We need a socket for the slim plug-in relays that panel builders put between a controller and its field devices. They stand in long rows on hat rail (EN 60715, 35 x 7.5, 35 ±0.3 wide) in dry cabinets. The neighbouring modules sit at a 6.2 mm pitch, so nothing may stand beyond that. Keep it under 105 mm across the rail and 90 mm high from the back of the rail. It goes on by hand and comes off with a small screwdriver. The relay is 28 x 5 mm and 15 to 15.3 high. Its five pins are 0.5 thick and 3.5 long, in one row 1.4 from a side face. The first is 0.95 from the coil end, then come gaps of 3.78, 11.34, 5.04 and 5.04. It must stay put, and come out by hand with 30 N at most, wires in place.

The contact is a changeover, 250 V AC and 6 A continuous, with 45 K rise at most. The coil takes 12 or 24 V DC. Keep the two circuits 5.5 mm apart. We want to see when the coil is live. Swapped coil wires must do no harm, and the switch-off surge mustn't reach the controller. Wires run from 0.14 to 1.5 mm², up to 1.8 across if stranded, stripped 8 to 10. A stiff one should go in one-handed without a tool, and any should come out with a small screwdriver at 40 N at most. They must hold 20 N on 0.5 mm² and 40 N on 1.5 mm². Fitters also want to reach each terminal with a 2 mm test probe while it's wired. IP20, and V-0 plastics.

Figure on 500,000 a year. It's a cheap product bought by the box, so cost matters a lot. We're a normal connector-trade factory: toolroom, turning, presses, moulding, plating, soldering, welding and assembly lines, with outside suppliers for die castings, rubber, boards, wire parts and components.

## Design

**Only 4.6 mm to work in**

The pitch rules everything. Two skins of 0.8 leave 4.6 mm inside 6.2. A wire entry 4 mm across leaves 1.1 each side, so two terminals can never sit side by side. All five must spread along the base.

In one line, each clamp takes about 13 mm and the relay with its end towers 46, which makes some 110 mm against the 105 allowed. So I step them, each terminal 9.25 further out and 11.6 lower than the last. Five steps at one end would add two to the height, about 23 mm, and take an 80 mm base past 90. Three contact terminals at one end and two coil terminals at the other fit both limits, and keep mains and control wiring apart. The steps tilt 20 degrees, so the wires lean outward, away from the relay.

**A clamp that needs no tool going in**

Screws cost fitting time. A cage spring holds well but must be opened for every wire. I choose a leaf that a stiff wire pushes aside and that then digs in against a pull. A button opens it for fine strands and for removal.

The spring is stainless 301 strip, 0.35 x 3.8, in a chamber 4.0 wide. It is squeezed between two flanges of the same copper bar, 9.6 apart: the seat behind its tail and the anvil under its edge. If the tail bore on the housing, polyamide under permanent load would creep and the contact force would fade. A 3.9 post fills the 4.1 loop, so the button bends the leg and does not shift the spring.

I estimate 3 N on the empty anvil, 6 N on 0.5 mm² and 8 N on 1.5 mm². That is far below the pull the wires must stand, so holding depends on the edge biting.

The button travels 2.4 mm and bottoms on a ledge in the housing, which then takes whatever else the screwdriver pushes. The clamp opens by about 1.85. The first 0.2 is idle, so a resting button cannot hold the clamp open. Beside each entry a 2.3 hole leads a probe to a tab on the anvil.

**Copper for current, bronze for spring**

Each bar is 0.8 copper, 2.2 wide, or 1.76 mm². The longest, bar 12, runs about 61 mm: 0.0175 x 61 / 1.76 = 0.6 milliohm, or 22 mW at 6 A. A one-piece bronze bar would save the weld but lose about seven times as much. So the bars stay copper, and two phosphor bronze leaves, 0.4 x 1.6, are spot welded on the end to pinch each relay pin with about 3 N.

The bay floor is 0.7 thick over the contacts. A 3.5 pin therefore passes their contact line by about 1.25 mm.

Bar 12's edge lies 5.5 mm from the bare edge of the indicator board, and the board's copper lies further in. Between neighbouring clamps a tongue of the cover dips 1.2 into the wall and lengthens the surface path.

The board carries a series diode to A2 against swapped wires, a freewheel diode across the coil, and a yellow LED with 4.7 kilohm. After 0.7 V in the diode and 2 V in the LED, that gives 2.0 mA at 12 V and 4.5 mA at 24 V, so one version serves both. At 24 V the resistor gives off 21.3² / 4700, some 97 mW, so I take the 3.2 x 1.6 size. It and the diodes lie flat on the side toward the cover, where 1.2 is free and the tallest stands 0.8.

**Getting a 5 mm relay out of a tight row**

Relays 5 mm thick at a 6.2 pitch leave 1.2 mm between them, so fingers cannot grip the sides. Five pins, two faces each, 3 N and friction of 0.3 make about 9 N to overcome. I use a lever at one end, with its foot beside the pins and under the relay.

Swinging 19 degrees, the toe lifts the relay 4.0 mm. The toe is 13.9 from the pivot and the finger pushes about 22 above it, so the push is 9 x 13.9 / 22, some 6 N plus the detent. When shut, the lever's nose sits 0.25 over a 15.3 relay and 0.55 over a 15.0 one, and keeps it in.

A return spring would be one more piece. Instead, a pip on a sprung finger of the cover holds the lever shut or open, and the next relay resets it. The finger's outer face is set in by 0.5, because the pip pushes it out by about 0.35, and its tip by about 0.45.

**Foot, housing and cover**

A separate metal latch would stand more strain, but it is one more piece to make and fit. I mould the latch into the housing, hung on two leaves. The recess is 35.2 and the catch reaches 1.0 under the lip. A 35.3 rail needs 1.2 of travel, and a lug stops the latch at about 1.4. On half the width, the fixed hook runs 2 mm under its lip, further than the latch can give.

At this volume the plastics are injection moulded. Housing and cover are PA6 V0, since the latch and detent must flex. The lever is PA6-GF30 V0 and the buttons PBT-GF30 V0. The housing is open on one side, so channels, posts and chambers all draw one way with 0.5 degree of draft. One slide from above forms entries, test holes, bay and pin slots.

Snap hooks for the cover would take room from the channels, so it is ultrasonically welded. Its edge is 0.2 oversize and melts into the rim, and nine pegs do the same in their bores.

Bars come off a progressive die with their main flanges bent one way. Springs and leaves come off a multi-slide. Bars and leaves are tinned before welding. LED, resistor and diodes are bought, and the boards come from a supplier.

**Assembly from the open side**

The housing lies open side up. Each contact bar, A1 and the coil link get their leaf pairs welded on and drop into their channels, then A2. The board follows with diodes, resistor and LED soldered to it, and its three bar pins are soldered. Then come springs, buttons, lever and cover. After the weld, each base is tested and laser marked.

**Check against the brief**

- Pitch 6.2: kept at nominal size with the lever shut, open and halfway. But the body takes the full 6.2, so it must be drawn narrower by its moulding and weld tolerance. A pip 0.55 high would push the detent finger out by 0.45, use up its whole 0.5 set-back and stand its tip a few hundredths proud. So the pip is 0.45 high, which cuts the push to 0.35 and keeps the tip about 0.05 inside the pitch. It also holds the lever more lightly, so its hold and its swing in a row are to be tested.
- Length and height: met, 94 mm, and just over 80 mm at the top of the lever's swing.
- Rail: met by the sizes from 34.7 to 35.3. The largest holds the latch 0.1 open, and the catch keeps only 0.6 mm under the lip of the smallest. The latch leaves are short; their strain at 1.4 is to be worked out, and the push to snap on and repeated release are to be tested.
- Relay: the bay is 28.3 x 5.15, so it fits. The lift of 4.0 clears the 3.5 pins.
- Eject force: about 6 N plus the detent, to be tested. At the full 30 N the lever's foot sees some 90 MPa and its stem, where the detent's track thins it, some 110. That is about the limit for moist polyamide, so foot and stem need more section or a stronger grade, and this too is to be tested.
- Wires: the throat is 2.2, which leaves room for solid wire; the push to insert one without a tool is to be tested. A 1.8 strand has only about 0.05 to spare at full stroke, so the clamp must open further; to be tested. Stripped 8 to 10, a core behind a 3.5 collar ends 15.7 to 17.7 down, where about 18.3 is free; the grip on the shortest is to be tested.
- Pull of 20 and 40 N: to be tested. This is the main risk.
- Button: about 13 N estimated, to be tested along with its return. The spring then reaches about 1,280 MPa, close to the strip's limit, so I take the hard grade and have the springs stress relieved after forming.
- Test probe: the way narrows to about 2.1, so a 2 mm probe has under 0.1 to spare. Mould tolerance can use that up, so the way must be widened.
- 6 A with 45 K: the copper losses are small; the rise is to be tested.
- 5.5 mm between circuits: met by the distances, 6.9 from bar 12 to the nearest coil bar or pin, with a voltage test to follow.
- Lamp, swapped wires and surge: met by the circuit.
- IP20: met. The test finger is 12 mm thick, no opening is wider than the 5.15 bay, and the contacts end 0.9 under its floor.
- V-0: the grades are V-0 types, but the bay's walls thin to about 0.4, so each grade must be certified at its thinnest wall.
- Cost: not costed, and open until pieces, tools and assembly are priced at 500,000 a year. Five different bars and a link mean six die layouts, which is the price of stepped terminals.

design.py (build123d, millimetres) builds the pieces and their assembly, and ends with product, the parts list, where each made piece names the folder of its shop programs. Its other words: bodies: what moves as one, the first standing still; joins: how the copies of a body hold; joints: a tree, each at 0 in the pose drawn; holds_by: the pair that keeps a setting, or hand, or load; flexible: thin and springy; stops: copies that meet at the end of a range; followers: pushed along until they touch; order: each copy with the way it comes from, and how far; show: about six seconds of the product at work; stands: false if it is held, hung or bolted down; mounted: what a wall, door or bench holds; limbs: a latch, tab or flap that bends as part of its piece; yearly: how many are made in a year; spec: the ratings, loads, sizes and flows of such a product; turn: leaves its place by turning; tools: tool points with their payload.

FILE: design.py
"""Slim DIN rail relay base with five push-in terminals, an eject lever and a status lamp."""
from functools import cache
from math import cos, radians, sin, tan

from build123d import *

# Outlines are (x, z) or (x, z, corner radius); y runs from the closed side to the cover.

WIDTH, WALL, DRAFT, PLAY, EDGE_R = 6.2, 0.8, 0.5, 0.1, 0.2
MID, SEAT = WIDTH / 2, WIDTH - WALL
# Shear joint for the cover: its pilot drops inside the rim's collar, and its edge and pegs melt in until it lies on the ledge
RIM, COLLAR, PILOT_PLAY, SHEAR, SHEAR_DEEP = 1.25, 0.7, 0.15, 0.2, 0.4
BOSS_D, BOSS_BORE, PEG_L, BOSSES = 3.4, 1.6, 1.2, [(10.5, 17.4), (10.5, 26), (-8.5, 16), (26, 17.4)]

# Hat rail EN 60715 TH 35-7.5, and the foot that takes it
RAIL_W, RAIL_H, RAIL_T, TROUGH = 35, 7.5, 1, 27
RAIL_L = 20
FOOT_X, UNDER_LIP, CATCH_X = RAIL_W / 2 + PLAY, RAIL_H - 1.15, RAIL_W / 2 - 1
LEAF_ROOT = 14.2

# Bay for a slim relay 28 x 5 x 15 with pins 14, 11, 12 and coil at 5.04, 5.04, 11.34 and 3.78
BAY_X0, BAY_X1, BAY_Z, BAY_W, GUIDE, GUIDE_TOP = -6.3, 22, 57.5, 5.15, 0.6, 73
PIN_X = [-4.3 + sum((5.04, 5.04, 11.34, 3.78)[:k]) for k in range(5)]
PIN_Y, PIN_SLOT = 2, (1.7, 1)
RELAY_Z = 57.8  # it stands on a sill between each pair of guides
CELL_TOP = BAY_Z - COLLAR  # the floor is thin over the contacts, so that a pin 3.5 long passes their line by 1.25

# Terminals: side, step and relay pin. On a step, u runs outward along its top and v up the wire.
TERMINALS = {"14": (-1, 0, PIN_X[0]), "11": (-1, 1, PIN_X[1]), "12": (-1, 2, PIN_X[2]),
             "A1": (1, 0, PIN_X[4]), "A2": (1, 1, PIN_X[3])}
TOP_STEP, STEP_OUT, STEP_DOWN, TILT = {-1: (-15.3, 58), 1: (28.7, 53.3)}, 9.25, 11.6, radians(20)
STEP = [(0, 0), (8.2, 0), (10.5, -0.35), (12.2, -5.1, 8)]
LIP = [STEP[2], (11.5, -0.5), (11.5, -1), (11.45, -3.4)]
ENTRY_U, ENTRY_D, TEST_U, TEST_Y, TEST_D = 6, 4, 9.4, 1.85, 2.3
# The side wall under each step: a recess with a tongue, and a faint panel above it
RECESS = [(-1.1, -4.6), (1.1, -4.6), (1.1, -6), (2.7, -9.3), (3.9, -9.3), (3.7, -4.6), (7.8, -4.6),
          (7.8, -14.1, 2), (-0.8, -14.1, 1)]
RECESS_DEEP, RECESS_SLOPE = 0.75, 28
PANEL, PANEL_DEEP = [(0.2, -0.7), (4.8, -0.7), (4.8, -4.2), (0.2, -4.2)], 0.1

# Clamp for 0.14 to 1.5 mm2, stripped 8 to 10: insulation or a collar to 3.5 ends in the duct, and the core passes the throat.
# The spring is squeezed between two flaps of the bar, seat and anvil, so no plastic carries the contact force
FLOOR, ROOF, ANVIL, BACK, THROAT, DUCT_BACK = 1.4, -8.8, 7.7, -1.9, 2.2, 5
DUCT = [(ANVIL, ROOF), (8.7, -7.7), (8, -WALL), (4.2, -WALL), (4.7, -3.3), (5.1, -7.6), (ANVIL - THROAT, ROOF)]
TEST_WAY = [(9.3, -9.8), (9.3, -7.7), (8.55, -WALL), (10.7, -1.1), (11.45, -7.7), (11.45, -9.8)]  # for a 2 mm probe
# The spring presses with 3 N on the anvil and 8 N on 1.5 mm2; its steep leg gives the travel, and its flat shin returns the button
SPRING_T, SPRING_W, SPRING_Y, LOOP_V, LOOP_R = 0.35, 3.8, (FLOOR + SEAT) / 2, -7.6, 2.4
LEG, KNEE_U, SHIN = radians(12), 3.45, radians(60)
LOOP_U, SEAT_V, TAIL_V = BACK + LOOP_R, -12.8, -15.3
POST_D = 2 * (LOOP_R - SPRING_T - PLAY)  # it fills the loop, so that the button bends the leg and does not shift the spring
LEG_STOP = [(1.5, -8.5), (1.5, -11.2)]
BUTTON_U0, BUTTON_U1, BUTTON_W, BUTTON_PLAY = 0.45, 3.35, 3.2, 0.15
BUTTON_H, SHANK_U, SHANK_W, SHOULDER, NOSE_U, NOSE_V, NOSE_R = 1.8, 1.9, 2.8, (4, -3.6), 4.05, -10.15, 0.35
STROKE, LEG_SWING = 2.4, 17.5  # opens the clamp by 1.85; the first 0.2 is idle, so that the button never holds it open
LEDGE = -BUTTON_H - STROKE
GATE_U, GATE_TOP = BUTTON_U0 + 0.4, -0.9  # a rebate in the head keeps the gate's stub off the channel's wall
# Between two clamps a tongue of the cover dips into the wall, for 4 of creepage
BARRIER, BARRIERS, TONGUE_T, TONGUE_H = [(9.65, -11), (9.65, -19.35), (7, -19.35)], ("14", "11", "A1"), 0.6, 1.2
CORING, CORING_D = (11.4, -11.3), 1.3  # through the thickest place between two steps

# Current bars, each on the floor of its own channel. A2 reaches the relay through the board's polarity diode and the coil link
BAR_T, BAR_W, BAR_R, CORNER, BED_PLAY, CHANNEL_W = 0.8, 2.2, 0.65, 0.4, 0.15, 3.9
BAR_TOP, BEND_OUT, RUN_V, RISER_U = WALL + BAR_T, BAR_R + BAR_T / 2, -17.1, -4.85
ANVIL_Y, ANVIL_V, SEAT_END = (FLOOR + PLAY, SEAT - PLAY), -15.2, 4.8
TAB_V, TAB_U, TAB_Y = ROOF - PLAY - BAR_T / 2, (10, 11.2), (WALL + PLAY, 2.9)  # the anvil's lead-in runs on as the test tab
SOLDER_PINS, PIN_W, PIN_END = {"A1": (23.3, 50.9), "A2": (14.9, 42.2), "link": (14.2, 45.7)}, 1, 5.1
BRANCH, BRANCH_W = [(PIN_X[4], 47.3), (SOLDER_PINS["A1"][0], 49.2)], 1.2
# Two leaves, lapped back to back on a bar's end, pinch each 0.5 relay pin with 3 N
CONTACT_T, CONTACT_W, CONTACT_R, LAP_Z, LAP = 0.4, 1.6, 0.8, 46.4, 2.4
CONTACT_LEAF = [(CONTACT_T / 2, 0), (CONTACT_T / 2, LAP), (0.5, 7.65), (0.13, 9.4), (0.65, 10.1)]

# Lamp
LAMP_ROOF, LED_X, LED_Z, LED_D, LED_H, LED_FLANGE, LED_PITCH = 72.4, 26.1, 69.1, 3, 5.3, 1, 2.54
# Indicator board: it lies over the coil bars, with its solder side to the cover and the walls cut down round it
BOARD = [(12.4, 40.4), (17, 40.4), (25, 50), (27.8, 56.5), (29, 62), (29, 68.5), (23.4, 68.5), (23.4, 56), (12.4, 46.6)]
BOARD_BAY = [(11.4, 39), (18, 39), (25.3, 50), (25.3, BAY_Z - RIM), (11.4, BAY_Z - RIM)]
BENCH = [(12.7, 40), (24.8, 40), (24.8, 52.2), (19, 52.2), (19, 47.7), (12.7, 47.7)]
BOARD_Y, BOARD_T, LEAD_Z, LEAD_HOLE, PIN_HOLE = 4.2, 0.8, 67.1, 0.9, 1.5
STUD_D, BAR_STUD_Z, BOARD_STUDS = 1.2, 45.3, [(19, 48), (LED_X, 64)]  # on the cover, to hold bars and board down
# Flat parts on the board's solder side: the diode in series with A2, the one across the coil, and the lamp's resistor
DIODE, DIODES = (2.5, 1.25, 0.8), [(17.2, 44), (20.2, 50.6)]
RESISTOR, RESISTOR_X, RESISTOR_Z = (3.2, 1.6, 0.55), 26, 59.5

# Lever
PIVOT, PIVOT_D, SWING = (-7.4, 56.3), 2, 19
FOOT_Y, LEVER_BACK, HEAD_PLAY, WINDOW_TOP = 3.5, SEAT - PLAY, 0.2, 59.2
HEEL, TOE, STEM_X0, STEM_X1, STEM_Z, ELBOW_X = (-6.5, 53.1), (6.5, 55.7), -10, -7.75, 58.3, -12.3
# The foot falls toward its toe, so that the relay, 15 to 15.3 high, never rises into the nose
FOOT = [HEEL, (*TOE, 0.3), (TOE[0], BAY_Z, 0.5), (-2, RELAY_Z), (STEM_X1, RELAY_Z, 1.6), (STEM_X1, 70), (STEM_X0, 70),
        (ELBOW_X, WINDOW_TOP), (ELBOW_X, 56.5, 3), (-9.6, HEEL[1], 3)]
HEAD = [(-15.9, 70.8), (-14.5, 71.4), (-13.4, 72.1), (-9.8, 73.1, 12), (-6.6, 73.5), (-5.4, 73.35), (-3.7, 74.6, 0.4), (-4.3, 75.6, 1),
        (-4.3, 77.4), (-3.8, 80.1, 0.5), (-5.2, 80, 0.5), (-7.3, 76.3, 0.4), (-6.7, 75), (-9.3, 74.7), (-9.9, 75.6, 0.4),
        (-10.5, 74.6), (-13.5, 74.2), (-12.9, 75.2, 0.4), (-13.15, 76.1, 0.3), (-13.55, 76.2), (-13.9, 77.3, 0.6), (-15.9, 77.1, 1)]
# Detent for shut and open: the stem rides over a pip on a finger of the cover, which is set in so that it gives way within the pitch
FINGER_X0, FINGER_X1, FINGER_Z, FINGER_TOP, FINGER_Y, SLIT = -13, -9.2, 66, 71.8, 4.9, 0.6
PIP, PIP_H, TRACK_D = (-12.7, 70.4, -9.95, FINGER_TOP), 0.45, (16.8, 33.4)

# Housing: its rim, clockwise from the coil end
COIL_END = [(47.5, 29), (46.9, 23.7), (45.3, 23.7), (45.3, 20.5), (46.7, 20.5), (47.5, LEAF_ROOT, 0.6)]
UNDERSIDE = [(41.9, LEAF_ROOT, 0.9), (41.9, 13.1), (41, 13.1), (41, 6.1), (40.2, 6.1), (40.2, 3.4), (20.8, 3.4, 2),
             (20.8, LEAF_ROOT, 1.6), (13.8, LEAF_ROOT, 0.6), (16, 8.2), (15.8, RAIL_H), (-FOOT_X, RAIL_H), (-FOOT_X, 3.8),
             (-24.6, 3.8), (-25, 4.2), (-34.6, 4.2), (-34.6, 4.9), (-42.7, 6.4, 1), (-42.7, 12.3)]
CONTACT_END = [(-40.3, 12.3), (-40.3, 15.9), (-43.5, 15.9), (-43.5, 18.3), (-42.9, 19.5)]
TOWERS = [(-15.7, 60.5), (-15.7, 70.3), (-14.4, 70.9), (-13.3, 71.7), (-9.8, 72.8, 12), (BAY_X0, GUIDE_TOP),
          (BAY_X0, BAY_Z), (BAY_X1, BAY_Z), (BAY_X1, LAMP_ROOF), (30.5, 70.3), (30.5, 61.8, 10)]
EAVE = [(30.5, 70.3), (31.3, 70.1), (31.2, 69.6), (30.5, 69)]
# Fixed hook; latch with its ramp, hung on two leaves, and the screwdriver pocket that draws it outward.
HOOK = [(-FOOT_X, UNDER_LIP), (-17, UNDER_LIP), (-15.5, 5.3, 0.4), (-15.9, 3.8, 0.4), (-FOOT_X, 3.8)]
LATCH = [(16, LEAF_ROOT), (FOOT_X, RAIL_H), (FOOT_X, UNDER_LIP, 0.25), (CATCH_X, UNDER_LIP), (CATCH_X, 6), (19.2, 1, 1.5),
         (47.5, 1, 4), (49.7, 2.6, 1.2), (49.4, 5.7, 0.3), (48.6, 5.7, 0.3), (48.4, 2.3, 1), (45.5, 2.3), (44.2, 8.6, 6),
         (44.9, LEAF_ROOT), (44.1, LEAF_ROOT), (43.4, 8.6, 6), (44.7, 2), (19.7, 2, 0.8), (18.5, 4.2, 1), (18.5, 7.3, 4),
         (17.2, LEAF_ROOT)]
# On the far half a lug stops the latch after 1.4, and the hook's flat runs 2 under the lip, further than the latch can give
LATCH_STOP = [(21, 5.8), (21, 9), (19.8, 8, 0.4), (19.8, 6.6, 0.4)]
HOOK_FLAT = [(-17.2, 5), (-15.7, 5), (-15.2, 6.25, 0.2), (-17.2, UNDER_LIP)]
GUSSET = [(44, 8.3), (49, 5.6), (48.6, 2.2), (45, 2)]
# Ribbed patch, and two shallow grooves from the bay to the foot
GRIP_X, GRIP_Z, GRIP_PITCH, GRIP_LEAN, GRIPS = 47.35, 15.3, 1.25, 0.16, 4
GROOVE_W, GROOVE_DEEP, GROOVE_TOP, GROOVE_END = 1.2, 0.15, 56.5, 4.2
GROOVES = [[(18.3 + d, GROOVE_TOP), (18.3 + d, 22 + 0.4 * d), (24.5 + d, 15.6 + 0.4 * d), (24.5 + d, GROOVE_END)] for d in (0, 2.3)]
# The cover's skirts, which wrap the two lower corners
SKIRTS = [[(-43.25, 12.3), (-43.25, 5.95), (-34.8, 4.4)], [(41.55, 12.9), (41.55, 3.8), (40.4, 3.8)]]
SKIRT_T = 0.7
RIBS = [[(10.5, BAY_Z), (10.5, 7.8)], [(-8.5, 42), (-8.5, 7.8)], [(-22, 29), (-22, 4)], [(26, 36), (26, 3.8)],
        [BOSSES[0], (46.8, BOSSES[0][1])]]


def outline(points):
    """A polygon whose corners may carry a radius."""
    area = sum(a[0] * b[1] - a[1] * b[0] for a, b in zip(points, points[1:] + points[:1]))
    with BuildSketch() as s:
        Polygon(*[p[:2] for p in points[::1 if area > 0 else -1]], align=None)
        for x, z, r in (p for p in points if len(p) == 3):
            fillet(s.vertices().sort_by_distance((x, z, 0))[0], r)
    return s.sketch


def patch(x0, z0, x1, z1):
    return outline([(x0, z0), (x1, z0), (x1, z1), (x0, z1)])


def disc(centre, d):
    with BuildSketch() as s, Locations(centre):
        Circle(d / 2)
    return s.sketch


def band(line, width, radius=0):
    """A strip along a centre line; radius is that inside its bends."""
    ways = [(Vector(b) - Vector(a)).normalized() for a, b in zip(line, line[1:])]
    edges = {1: [], -1: []}
    for p, a, b in zip(line, ways[:1] + ways, ways + ways[-1:]):
        mitre, turn = Vector(-a.Y - b.Y, a.X + b.X) / (1 + a.dot(b)), a.cross(b).Z
        for side, edge in edges.items():
            q = Vector(p) + mitre * side * width / 2
            edge.append((q.X, q.Y, radius + width * (turn * side < 0)) if radius and abs(turn) > 0.01 else (q.X, q.Y))
    return outline(edges[-1] + edges[1][::-1])


def across(sketch, y0, y1, mode=Mode.ADD, draft=0):
    """Extrudes a side view from y0 to y1, narrowing by the draft."""
    return extrude(Plane.XZ.offset(-y0) * sketch, amount=y0 - y1, taper=draft, mode=mode)


def on_step(name, points):
    """A terminal's (u, v) as (x, z)."""
    side, step, _ = TERMINALS[name]
    x, z = TOP_STEP[side]
    return [(x + side * (step * STEP_OUT + u * cos(TILT) + v * sin(TILT)), z - step * STEP_DOWN - u * sin(TILT) + v * cos(TILT), *r)
            for u, v, *r in points]


def on_steps(points):
    return Sketch([outline(on_step(name, points)).face() for name in TERMINALS])


def step_plane(name, u=0, v=0, y=MID):
    side, [(x, z)] = TERMINALS[name][0], on_step(name, [(u, v)])
    return Plane((x, y, z), (side * cos(TILT), 0, -sin(TILT)), (side * sin(TILT), 0, cos(TILT)))


def grown(sketch, by):
    return offset(sketch, by, kind=Kind.INTERSECTION, mode=Mode.PRIVATE) if by else sketch


@cache
def shell():
    left = [p for name in ("14", "11", "12") for p in on_step(name, STEP)]
    return outline(left[::-1] + TOWERS + on_step("A1", STEP) + on_step("A2", STEP[:3]) + COIL_END + UNDERSIDE + CONTACT_END)


@cache
def side_view():
    with BuildSketch() as s:
        add([shell(), outline(LATCH)])
        fillet([s.vertices().sort_by_distance((*p, 0))[0] for p in LATCH if p[1] == LEAF_ROOT], 0.8)
        add([outline(HOOK), outline(EAVE), *[outline(on_step(name, LIP)) for name in TERMINALS]])
        add([patch(BAY_X0, BAY_Z, BAY_X0 + GUIDE, GUIDE_TOP), patch(BAY_X1 - GUIDE, BAY_Z, BAY_X1 + 0.4, GUIDE_TOP)])
        with Locations([(GRIP_X - k * GRIP_LEAN, GRIP_Z + k * GRIP_PITCH) for k in range(GRIPS)]):
            Polygon((-0.2, -0.05), (0.55, 0.15), (0.5, 0.5), (-0.2, 1.05), align=None)
    return s.sketch


def tower_mouth(wall):
    return patch(TOWERS[1][0] + wall, 66, BAY_X0 - wall, 74)


def lamp_way():
    return patch(LED_X - LED_D / 2 - PLAY, LED_Z + LED_FLANGE - PLAY, LED_X + LED_D / 2 + PLAY, GUIDE_TOP)


def button_way(name, top):
    u0, u1 = BUTTON_U0 - BUTTON_PLAY, BUTTON_U1 + BUTTON_PLAY
    return outline(on_step(name, [(u0, top), (u1, top), (u1, LEDGE), (u0, LEDGE)]))


def cover_view(by):
    """The cover's seat in the housing, larger by so much all round."""
    (top, knee, end), (corner, *_) = SKIRTS
    gaps = [tower_mouth(COLLAR), lamp_way(), patch(STEM_X0, HEEL[1], TOE[0] + 0.3, WINDOW_TOP)]
    gaps += [gap for name in TERMINALS for gap in (button_way(name, 0.5), outline(on_step(name, TEST_WAY)))]
    straps = [outline([top, (*knee, 1.5), end, (end[0], top[1])]), patch(39, 7, *corner)]
    with BuildSketch() as s:
        add([grown(shell(), by - COLLAR), *[grown(gap, -PLAY * bool(by)) for gap in gaps]])
        add(side_view(), mode=Mode.INTERSECT)
        add([grown(strap, PILOT_PLAY * (not by)) for strap in straps])
    return s.sketch


def pin_root(name):
    x, z = SOLDER_PINS[name]
    return ((x + BEND_OUT, z), (-1, 0)) if name == "link" else ((x, z - BEND_OUT), (0, 1))


def run(name):
    """A bar's centre line: inward under the clamp, parallel to the step, and then up to its relay pin or the board"""
    if name == "link":
        return [pin_root(name)[0], (PIN_X[3], SOLDER_PINS[name][1]), (PIN_X[3], LAP_Z + LAP)]
    start, riser = on_step(name, [(ANVIL - BAR_R, RUN_V), (RISER_U, RUN_V)])
    x, top = pin_root(name)[0] if name == "A2" else (TERMINALS[name][2], LAP_Z + LAP)
    if name == "A1":
        return [start, riser, (x, riser[1] + (x - riser[0]) / tan(TILT)), (x, top)]
    return [start, (x, start[1] + abs(x - start[0]) * tan(TILT)), (x, top)]


@cache
def web(name):
    """A bar's flat part, with the riser that carries the spring's seat"""
    u0, u1 = RISER_U - BAR_W / 2, RISER_U + BAR_W / 2
    with BuildSketch() as s:
        add(band(run(name), BAR_W, CORNER))
        if name == "A1":
            add(band([*BRANCH, pin_root(name)[0]], BRANCH_W, CORNER))
        elif name != "link":
            add(outline(on_step(name, [(u0, RUN_V), (u1, RUN_V), (u1, SEAT_V), (u0 - (name == "14"), SEAT_V, CORNER)])))
    return s.sketch


def flaps(name):
    """What is bent off the web: anvil, seat and solder pin, each as middle of the root, way out, width and y of its end."""
    bent = [(*pin_root(name), PIN_W, PIN_END)] if name in SOLDER_PINS else []
    if name in TERMINALS:
        anvil, seat = on_step(name, [(ANVIL - BAR_R, RUN_V), (BACK - BAR_T - BAR_R, (SEAT_V + TAIL_V) / 2)])
        outward = (TERMINALS[name][0] * cos(TILT), -sin(TILT))
        bent += [(seat, outward, SEAT_V - TAIL_V, SEAT_END), (anvil, outward, BAR_W, ANVIL_Y[1])]
    return bent


def bed(name):
    """What a bar and its flaps cover of the housing's floor, with play."""
    with BuildSketch() as s:
        add(web(name))
        for root, way, width, _ in flaps(name):
            add(band([root, Vector(root) + Vector(way) * (BAR_R + BAR_T)], max(width, BRANCH_W)))
        if name in TERMINALS:
            add(outline(on_step(name, [(RISER_U, RUN_V), (BACK, RUN_V), (BACK, SEAT_V), (RISER_U, SEAT_V)])))
    return grown(s.sketch, BED_PLAY)


def pockets():
    """What is left of the room between terminal blocks, channels and ribs"""
    bottom = RUN_V - CHANNEL_W / 2
    block = [(-0.5, 0), (13.5, 0), (13.5, -10.6), (9.4, -10.6), (9.4, bottom), (-3, bottom), (-3, RUN_V), (-6.8, -16), (-6.8, -11.2),
             (-2.8, -11.2), (-2.8, -6), (-1.7, -3.8), (-0.5, -3.8)]
    stem_back = [Vector(PIVOT) + Vector(STEM_X0 - PIVOT[0], r).rotate(Axis.Z, SWING) for r in (13.8, 18)]
    with BuildSketch() as s:
        add([grown(shell(), -RIM), tower_mouth(RIM)])
        add([outline(on_step(name, block)) for name in TERMINALS], mode=Mode.SUBTRACT)
        add([outline(on_step(name, [(6, -10), (11, -10), (11, -21), (6, -21)])) for name in BARRIERS], mode=Mode.SUBTRACT)
        add([band(run(name), CHANNEL_W) for name in TERMINALS], mode=Mode.SUBTRACT)
        add([band([(x, LAP_Z), (x, BAY_Z)], CHANNEL_W) for x in PIN_X], mode=Mode.SUBTRACT)
        add(outline(BENCH), mode=Mode.SUBTRACT)
        add([*[band(line, WALL) for line in RIBS], *[disc(at, BOSS_D) for at in BOSSES]], mode=Mode.SUBTRACT)
        add([disc(PIVOT, PIVOT_D + 2 * WALL), patch(BAY_X1, LED_Z + LED_FLANGE, 31, 73)], mode=Mode.SUBTRACT)
        add(outline([(p.X, p.Y) for p in stem_back] + [(STEM_X0, 73)]))  # stop for the lever's stem
        add(patch(LED_X - 2.1, LEAD_Z, LED_X + 2.1, LED_Z + LED_FLANGE))
    return Sketch([f for f in s.faces() if f.area > 3])


def bosses():
    return BOSSES + [at for name in TERMINALS for at in on_step(name, [(LOOP_U, LOOP_V)])]


@cache
def housing_outside():
    """The housing before it is hollowed."""
    with BuildPart() as p:
        across(side_view(), WIDTH, 0, draft=DRAFT)
        fillet(p.faces().sort_by(Axis.Y)[0].edges(), EDGE_R)
        across(outline(GUSSET), 0, 1)
        for lug in (LATCH_STOP, HOOK_FLAT):
            across(outline(lug), WIDTH, MID, draft=DRAFT)
        for name in TERMINALS:
            across(outline(on_step(name, RECESS)), 0, RECESS_DEEP, Mode.SUBTRACT, RECESS_SLOPE)
            across(outline(on_step(name, PANEL)), 0, PANEL_DEEP, Mode.SUBTRACT)
        for line in GROOVES:
            across(band(line, GROOVE_W, 1), 0, GROOVE_DEEP, Mode.SUBTRACT, 60)
    return p.part


@cache
def housing_hollow():
    """All that opens toward the cover: its seat, pockets, clamp chambers, the bars' beds and the contacts' cells"""
    outer, back, guide, channel = ANVIL + BAR_T + BED_PLAY, BACK - PLAY, NOSE_U + NOSE_R + PLAY, BUTTON_U1 + BUTTON_PLAY
    shank, crown, lip = SHANK_U - BUTTON_PLAY, LOOP_V + LOOP_R + PLAY, TAB_U[0] + PLAY
    chamber = [(back, RUN_V), (outer, RUN_V), (outer, -10.5), (9.2, -9.8), (lip, -9.8), (lip, ROOF), *DUCT, (ANVIL - THROAT, -11.3),
               (guide, -10.7), (guide, -7.5), (SHOULDER[0] + PLAY, SHOULDER[1]), (channel, SHOULDER[1]), (channel, -3), (shank, -3),
               (shank, crown), (back, crown, LOOP_R)]
    trough = [(STEM_X0, HEEL[1] + 1), (HEEL[0], HEEL[1] - 1), (TOE[0] + 0.3, TOE[1] - 1), (TOE[0] + 0.3, WINDOW_TOP), (STEM_X0, WINDOW_TOP)]
    with BuildPart() as p:
        across(cover_view(0), SEAT, WIDTH)
        across(pockets(), SEAT, WALL, draft=DRAFT)
        for x in (22.7, 28.6):  # ledges under the board
            across(patch(x, 62.8, x + 1.2, 68.5), 0.5, BOARD_Y - BOARD_T, Mode.SUBTRACT)
        across(outline(BOARD_BAY), SEAT, BOARD_Y - BOARD_T)
        across(outline(trough), SEAT, FOOT_Y - PLAY)
        across(Sketch([bed(name).face() for name in [*TERMINALS, "link"]]), SEAT, WALL, draft=DRAFT)
        across(Sketch([band([(x, LAP_Z), (x, CELL_TOP)], CONTACT_W + 2 * BED_PLAY).face() for x in PIN_X]), SEAT, WALL, draft=DRAFT)
        across(on_steps(chamber), SEAT, FLOOR, draft=DRAFT)
        across(on_steps(TEST_WAY), SEAT, WALL, draft=DRAFT)
        for name in TERMINALS:
            across(button_way(name, 0.3), WIDTH, FLOOR, draft=DRAFT)
            post = disc(*on_step(name, [(LOOP_U, LOOP_V)]), POST_D) + band(on_step(name, LEG_STOP), WALL)
            across(post, FLOOR, SEAT, Mode.SUBTRACT, DRAFT)
        for name in BARRIERS:
            across(grown(band(on_step(name, BARRIER), TONGUE_T), PLAY), SEAT, SEAT - TONGUE_H - PLAY)
            across(disc(*on_step(name, [CORING]), CORING_D), SEAT, FLOOR, draft=DRAFT)
        across(Sketch([disc(at, BOSS_BORE).face() for at in bosses()]), SEAT, FLOOR, draft=DRAFT)
        across(lamp_way(), WIDTH, MID)
        add(lamp_hole())
    return p.part


def lamp_hole():
    return Solid.make_cylinder(LED_D / 2 + PLAY, 3, Plane((LED_X, MID, LED_Z + LED_FLANGE - PLAY)))


@cache
def top_holes():
    """All that opens upward: wire entries, test holes, relay channel and pin slots."""
    with BuildPart() as p:
        for name in TERMINALS:
            for u, y, d in ((ENTRY_U, MID, ENTRY_D), (TEST_U, TEST_Y, TEST_D)):
                for v, taper in ((0, 0), (-1.15, 0.2)):  # the inboard side stands upright, for one slide
                    with BuildSketch(step_plane(name, u - v * tan(TILT) - taper / 2 + taper / 10, v, y)):
                        Circle((d - taper) / 2)
                loft()
        with BuildSketch(Plane.XY.offset(RELAY_Z)):
            add(patch(BAY_X0, MID - BAY_W / 2, BAY_X1, MID + BAY_W / 2))
        extrude(amount=16, taper=-DRAFT)
        across(patch(BAY_X0 + GUIDE, BAY_Z, BAY_X1 - GUIDE, RELAY_Z), MID - BAY_W / 2, MID + BAY_W / 2)
        across(patch(BAY_X1, LAMP_ROOF - PLAY, BAY_X1 + GUIDE, RELAY_Z + 16), 0.4, WIDTH - 0.4)
        with BuildSketch(Plane.XY.offset(RELAY_Z)):
            with Locations([(x, PIN_Y) for x in PIN_X]):
                Rectangle(*PIN_SLOT)
        extrude(amount=CELL_TOP - PLAY - RELAY_Z, taper=9)
    return p.part


@cache
def make_housing():
    with BuildPart() as p:
        add(housing_outside())
        add(housing_hollow(), mode=Mode.SUBTRACT)
        add(top_holes(), mode=Mode.SUBTRACT)
        across(disc(PIVOT, PIVOT_D), 0, FOOT_Y, Mode.SUBTRACT)
    return p.part


def finger_window():
    return patch(FINGER_X0 - SLIT, FINGER_Z, FINGER_X1 + SLIT, GUIDE_TOP)


def finger_track():
    return disc(PIVOT, TRACK_D[1]) - disc(PIVOT, TRACK_D[0])


@cache
def make_cover():
    """As moulded: its edge and pegs are larger than their seats by what the weld shears off"""
    with BuildPart() as p:
        across(cover_view(SHEAR), WIDTH, WIDTH - SHEAR_DEEP)
        across(cover_view(-PILOT_PLAY), WIDTH, SEAT)
        for line in SKIRTS:
            across(band(line, SKIRT_T, 0.6), WIDTH, 0, draft=DRAFT)
        across(outline([HEEL, TOE, (TOE[0], TOE[1] - WALL), (HEEL[0], HEEL[1] - WALL)]), SEAT, FOOT_Y)  # rest for the lever's foot
        for name in TERMINALS:  # pads behind button and wire, and a fin behind the probe
            across(grown(button_way(name, PLAY), -PLAY), SEAT, MID + BUTTON_W / 2 + PLAY)
            across(grown(outline(on_step(name, DUCT)), -PLAY), SEAT, DUCT_BACK)
            across(band(on_step(name, [(9.55, -1.4), (10.35, ROOF + 0.3)]), WALL), SEAT, MID)
        for name in BARRIERS:
            across(band(on_step(name, BARRIER), TONGUE_T), SEAT, SEAT - TONGUE_H)
        pegs = across(Sketch([disc(at, BOSS_BORE + SHEAR).face() for at in bosses()]), SEAT, SEAT - PEG_L / 2)
        extrude(pegs.faces().group_by(Axis.Y)[0], PEG_L / 2, taper=25)
        for at, y in [((x, BAR_STUD_Z), BAR_TOP) for x in PIN_X[:3]] + [(at, BOARD_Y) for at in BOARD_STUDS]:
            across(disc(at, STUD_D), SEAT, y + PLAY, draft=DRAFT)
        across(grown(lamp_way(), -PLAY) & shell(), WIDTH, MID + 1)  # closes the roof behind the lamp
        add(lamp_hole(), mode=Mode.SUBTRACT)
        across(finger_window(), WIDTH, SEAT, Mode.SUBTRACT)
        across(patch(FINGER_X0, FINGER_Z - 1.2, FINGER_X1, FINGER_TOP), FINGER_Y + WALL, FINGER_Y)
        across(patch(*PIP), FINGER_Y, FINGER_Y - PIP_H, draft=45)
        across(disc(PIVOT, PIVOT_D), SEAT, WIDTH, Mode.SUBTRACT)
        add(top_holes(), mode=Mode.SUBTRACT)
    return p.part


@cache
def make_lever():
    with BuildPart() as p:
        for y in (HEAD_PLAY, WIDTH - HEAD_PLAY):
            across(outline(HEAD), LEVER_BACK, y, draft=DRAFT)
        sides = p.faces().sort_by(Axis.Y)
        fillet(sides[0].edges() + sides[-1].edges(), EDGE_R)
        across(outline(FOOT), LEVER_BACK, FOOT_Y)
        across(patch(STEM_X0, STEM_Z, STEM_X1, GUIDE_TOP + 0.7), LEVER_BACK, WALL + PLAY, draft=DRAFT)
        across(finger_track(), LEVER_BACK, FINGER_Y - PLAY, Mode.SUBTRACT)
        across(disc(PIVOT, PIVOT_D - 2 * PLAY), WIDTH - PLAY, PLAY)
    return p.part


@cache
def make_button():
    """x is u and z is v; the shoulder keeps it in, and the shank passes the spring's loop to press on its shin."""
    shank = [(SHANK_U, 0.5 - BUTTON_H), (BUTTON_U1, 0.5 - BUTTON_H), (BUTTON_U1, SHOULDER[1]), SHOULDER, (NOSE_U + NOSE_R, -7.6),
             (NOSE_U + NOSE_R, NOSE_V), (NOSE_U - NOSE_R, NOSE_V), (3.05, -4.8), (2.55, -3.6), (SHANK_U, -2.9)]
    with BuildPart() as p:
        with BuildSketch(Plane.XZ):
            add([patch(BUTTON_U0, -BUTTON_H, BUTTON_U1, 0), outline(shank), disc((NOSE_U, NOSE_V), 2 * NOSE_R)])
        extrude(amount=SHANK_W / 2, both=True)
        for side in (-1, 1):
            across(patch(BUTTON_U0, -BUTTON_H, BUTTON_U1, 0), side * SHANK_W / 2, side * BUTTON_W / 2, draft=30)
        across(patch(BUTTON_U0, -BUTTON_H, GATE_U, GATE_TOP), -BUTTON_W / 2, BUTTON_W / 2, Mode.SUBTRACT)
        with Locations(((BUTTON_U0 + BUTTON_U1) / 2, 0, 0)):  # slot for a screwdriver, dimple for a pen
            Box(0.8, BUTTON_W, 1, mode=Mode.SUBTRACT)
            Cone(0.3, 0.95, 0.8, align=(Align.CENTER, Align.CENTER, Align.MAX), mode=Mode.SUBTRACT)
    return p.part


def spring_line():
    """The clamp spring's centre line: tail, apex over the loop, knee, and the tip on the anvil."""
    r, tip = LOOP_R - SPRING_T / 2, ANVIL - SPRING_T / 2 * cos(SHIN)
    apex, knee = [(u, LOOP_V + (r - (u - LOOP_U) * cos(LEG)) / sin(LEG)) for u in (LOOP_U - r, KNEE_U)]
    return [(apex[0], TAIL_V), apex, knee, (tip, knee[1] - (tip - KNEE_U) / tan(SHIN))]


@cache
def make_clamp_spring():
    with BuildPart() as p:
        across(band(spring_line(), SPRING_T, LOOP_R - SPRING_T), -SPRING_W / 2, SPRING_W / 2)
    return p.part


@cache
def make_pin_contact():
    """One leaf: lap, belly, contact line and flared mouth."""
    with BuildPart() as p:
        across(band(CONTACT_LEAF, CONTACT_T, CONTACT_R), -CONTACT_W / 2, CONTACT_W / 2)
    return p.part


def current_bar(name):
    u, y = ANVIL + BAR_T / 2, WALL + BAR_T / 2
    with BuildPart() as p:
        across(web(name), WALL, BAR_TOP)
        for (x, z), (dx, dz), width, end in flaps(name):
            with BuildSketch(Plane((x, 0, z), (dx, 0, dz), (-dz, 0, dx))):
                add(band([(-BAR_R, y), (BEND_OUT, y), (BEND_OUT, end)], BAR_T, BAR_R))
            extrude(amount=width / 2, both=True)
        if name in TERMINALS:  # the anvil's neck, its face with the lead-in, and the test tab
            across(band(on_step(name, [(u, RUN_V), (u, ANVIL_V)]), BAR_T), BAR_TOP + BAR_R, ANVIL_Y[1])
            across(band(on_step(name, [(u, ANVIL_V), (u, TAB_V), (TAB_U[0], TAB_V)]), BAR_T, BAR_R), *ANVIL_Y)
            across(band(on_step(name, [(end, TAB_V) for end in TAB_U]), BAR_T), *TAB_Y)
    return p.part


def make_bar_11():
    return current_bar("11")


def make_bar_12():
    return current_bar("12")


def make_bar_14():
    return current_bar("14")


def make_bar_a1():
    return current_bar("A1")


def make_bar_a2():
    return current_bar("A2")


def make_coil_link():
    return current_bar("link")


def make_indicator_board():
    with BuildPart() as p:
        with BuildSketch():
            add(outline(BOARD))
            with Locations(*SOLDER_PINS.values()):
                Circle(PIN_HOLE / 2, mode=Mode.SUBTRACT)
            with Locations((LED_X, LEAD_Z)), GridLocations(LED_PITCH, 0, 2, 1):
                Circle(LEAD_HOLE / 2, mode=Mode.SUBTRACT)
        extrude(amount=BOARD_T)
    return p.part


def make_led():
    """T-1 lamp with its leads formed at a right angle."""
    drop = LEAD_Z - LED_Z
    with BuildPart() as p:
        Cylinder(LED_D / 2, LED_H, align=(Align.CENTER, Align.CENTER, Align.MIN))
        fillet(p.edges().sort_by(Axis.Z)[-1], LED_D / 2 - 0.01)
        Cylinder(1.9, LED_FLANGE, align=(Align.CENTER, Align.CENTER, Align.MIN))
        with BuildSketch(Plane.YZ.offset(-LED_PITCH / 2), Plane.YZ.offset(LED_PITCH / 2)):
            add(band([(0, 0), (0, drop), (1.9, drop)], 0.5, 0.2))
        extrude(amount=0.25, both=True)
    return p.part


def chip(length, width, height):
    """A flat component, standing on y = 0 toward the cover."""
    with BuildPart() as p:
        across(patch(-length / 2, -width / 2, length / 2, width / 2), 0, height)
    return p.part


def make_diode():
    return chip(*DIODE)


def make_resistor():
    return chip(*RESISTOR)


def make_din_rail():
    x, top = (TROUGH - RAIL_T) / 2, RAIL_H - RAIL_T / 2
    half = [(x, RAIL_T / 2), (x, top), (RAIL_W / 2, top)]
    with BuildPart() as p:
        across(band([(-x, z) for x, z in half[::-1]] + half, RAIL_T, 0.8), 0, RAIL_L)
    return p.part


if __name__ == "__main__":
    assembly = Compound(children=[
        Location() * make_housing(),  # Housing-1
        Location() * make_cover(),  # Cover-1
        Location() * make_lever(),  # Lever-1
        *[step_plane(name).location * make_button() for name in TERMINALS],  # Button
        *[step_plane(name, y=SPRING_Y).location * make_clamp_spring() for name in TERMINALS],  # Clamp spring
        *[Pos(pin, PIN_Y, LAP_Z) * Rot(Z=turn) * make_pin_contact() for turn in (-90, 90) for _, _, pin in TERMINALS.values()],  # Pin contact
        Location() * make_bar_12(),  # Bar 12-1
        Location() * make_bar_11(),  # Bar 11-1
        Location() * make_bar_14(),  # Bar 14-1
        Location() * make_bar_a1(),  # Bar A1-1
        Location() * make_bar_a2(),  # Bar A2-1
        Location() * make_coil_link(),  # Coil link-1
        Plane.XZ.offset(-BOARD_Y).location * make_indicator_board(),  # Indicator board-1
        Pos(LED_X, MID, LED_Z) * make_led(),  # LED-1
        *[Pos(x, BOARD_Y, z) * make_diode() for x, z in DIODES],  # Diode
        Pos(RESISTOR_X, BOARD_Y, RESISTOR_Z) * make_resistor(),  # Resistor-1
        Location() * make_din_rail(),  # DIN rail-1
    ])

POLES = list(enumerate(TERMINALS, 1))
CARRIERS = [(k, "Coil link-1" if name == "A2" else f"Bar {name}-1") for k, name in POLES]  # of the pin contacts k and k + 5
GREY, ORANGE = "#b4b5b2 plastic", "#f58a22 plastic"
FROM_SIDE = {"from": [0, 1, 0], "travel": 10}
product = {
    "name": "DIN rail relay base",
    "yearly": 500000,
    "pieces": {
        "Housing": {"folder": "housing", "material": "PA6 V0", "finish": GREY},
        "Cover": {"folder": "cover", "material": "PA6 V0", "finish": GREY},
        "Lever": {"folder": "lever", "material": "PA6-GF30 V0", "finish": ORANGE},
        "Button": {"folder": "button", "material": "PBT-GF30 V0", "finish": ORANGE},
        # EN 10151 1.4310 +C1500, stress relieved in bulk after forming
        "Clamp spring": {"folder": "clamp_spring", "material": "stainless spring steel 301", "finish": "stainless steel", "flexible": True},
        "Pin contact": {"folder": "pin_contact", "material": "phosphor bronze", "finish": "tin", "flexible": True},
        **{f"Bar {name}": {"folder": f"bar_{name.lower()}", "material": "copper ETP", "finish": "tin"} for name in TERMINALS},  # half hard
        "Coil link": {"folder": "coil_link", "material": "copper ETP", "finish": "tin"},
        "Indicator board": {"folder": "indicator_board", "material": "FR4", "finish": "green plastic"},
        "LED": {"bought": "yellow LED 3 mm 2 V 20 mA, right-angle leads", "finish": "#dcd95a plastic", "material": "epoxy", "grams": 0.15},
        "Diode": {"bought": "switching diode 100 V, SOD-323F", "finish": "#2b2b2d plastic", "material": "epoxy", "grams": 0.005},
        "Resistor": {"bought": "chip resistor 4.7 kilohm 0.25 W, 3.2 x 1.6", "finish": "#2b2b2d plastic", "material": "alumina ceramic", "grams": 0.01},
        # The rail is the cabinet's and is not sold with the base
        "DIN rail": {"bought": "hat rail EN 60715 TH 35-7.5, cut to 20", "finish": "zinc steel", "material": "galvanised steel DX51D", "grams": 7},
    },
    "bodies": {"base": ["Housing-1"], "lever": ["Lever-1"], **{f"button {name}": [f"Button-{k}"] for k, name in POLES}},
    "joins": [["Cover-1", "Housing-1", "weld"],  # ultrasonic, a shear joint round the rim and at nine pegs
              ["Housing-1", "DIN rail-1", "snap"],
              *[[copy, "Indicator board-1", "solder"] for copy in ("LED-1", "Diode-1", "Diode-2", "Resistor-1", "Bar A1-1", "Bar A2-1", "Coil link-1")],
              *[[f"Pin contact-{k}", other, "weld"] for k, bar in CARRIERS for other in (bar, f"Pin contact-{k + 5}")]],  # one resistance spot through the tinned lap
    "joints": [{"name": "eject", "type": "hinge", "on": "base", "moves": "lever", "at": [PIVOT[0], MID, PIVOT[1]], "axis": [0, -1, 0],
                "range": [0, SWING], "holds_by": ["Cover-1", "Lever-1"]},
               *[{"name": f"release {name}", "type": "slide", "on": "base", "moves": f"button {name}", "at": step_plane(name, 2).origin,
                  "axis": -step_plane(name).z_dir, "range": [0, STROKE]} for name in TERMINALS]],
    "stops": [{"joint": "eject", "at": 0, "between": ["Lever-1", "Cover-1"]}, {"joint": "eject", "at": SWING, "between": ["Lever-1", "Housing-1"]},
              *[{"joint": f"release {name}", "at": at, "between": [f"Button-{k}", "Housing-1"]} for k, name in POLES for at in (0, STROKE)]],
    "limbs": [*[{"name": f"leg {name}", "of": f"Clamp spring-{k}", "box": [[LOOP_U, -MID, RUN_V], [ANVIL + 1, MID, LEDGE]],
                 "at": step_plane(name, LOOP_U, LOOP_V).origin, "axis": step_plane(name).y_dir, "range": [0, LEG_SWING]} for k, name in POLES],
              {"name": "detent", "of": "Cover-1", "box": [[FINGER_X0 - PLAY, MID, FINGER_Z], [FINGER_X1 + PLAY, WIDTH, GUIDE_TOP]],
               "at": [FINGER_X0, FINGER_Y + WALL / 2, FINGER_Z], "axis": [-1, 0, 0], "range": [0, 4.5]}],
    # The leg rests on the anvil, so it drives the button back all but the idle travel
    "followers": [*[{"joint": f"leg {name}", "between": [f"Clamp spring-{k}", f"Button-{k}"], "toward": -1} for k, name in POLES],
                  {"joint": "detent", "between": ["detent", "Lever-1"], "toward": -1}],
    "order": [{"put": ["Housing-1"]},
              *[step for k, bar in CARRIERS for step in (
                  {"group": f"pole {k}", "steps": [{"put": [bar]}, *[{"put": [f"Pin contact-{n}"], **FROM_SIDE} for n in (k, k + 5)]]},
                  {"put": [f"@pole {k}"], **FROM_SIDE})],
              {"put": ["Bar A2-1"], **FROM_SIDE},
              {"group": "lamp", "steps": [{"put": ["Indicator board-1"]}, {"put": ["Diode-1", "Diode-2", "Resistor-1"], **FROM_SIDE},
                                          {"put": ["LED-1"], "from": [0, -1, 0], "travel": 10}]},
              {"put": ["@lamp"], **FROM_SIDE},
              {"put": [f"Clamp spring-{k}" for k, _ in POLES], **FROM_SIDE},
              {"put": [f"Button-{k}" for k, _ in POLES], **FROM_SIDE},
              {"put": ["Lever-1"], **FROM_SIDE},
              {"put": ["Cover-1"], **FROM_SIDE},
              {"put": ["DIN rail-1"], "turn": {"at": [-RAIL_W / 2, 0, RAIL_H], "axis": [0, 1, 0], "angle": 8}, "from": [0.99, 0, -0.14], "travel": 6}],
    "show": [*[{"move": {f"{joint} {name}": at * k for name in TERMINALS for joint, at in (("release", STROKE), ("leg", LEG_SWING))}, "seconds": 0.8} for k in (1, 0)],
             {"move": {"eject": SWING}, "seconds": 1.5}, {"move": {"eject": 0}, "seconds": 1.5}, {"light": True, "seconds": 1.5}],
    "stands": False,
    "mounted": ["DIN rail-1"],
    "spec": {"mates": [["Housing-1", "DIN foot"], ["DIN rail-1", "DIN rail"], ["Housing-1", "slim 5-pin bay 28 x 5"]],
             # Contact side, behind the cabinet's 6 A fuse, with 4 kV to the coil side; that takes 12 or 24 V DC, plus on A1, and blocks the reverse
             "volts": 250, "amps": 6, "hz": 50, "ka": 1, "bil_kv": 4,
             "watts_lost": 0.3, "cooling": "AN", "ip": 20, "grams": 30, "size": [94, None, 80],  # with the rail; the base weighs 23 g
             "loads": [{"joint": "eject", "newtons": 30}, {"joint": "release 11", "newtons": 40}],  # a finger, and a screwdriver
             "swap": {"pull": [0, 0, 1], "grip": "Housing-1", "release": "latch", "live": False, "tools": True}},
}
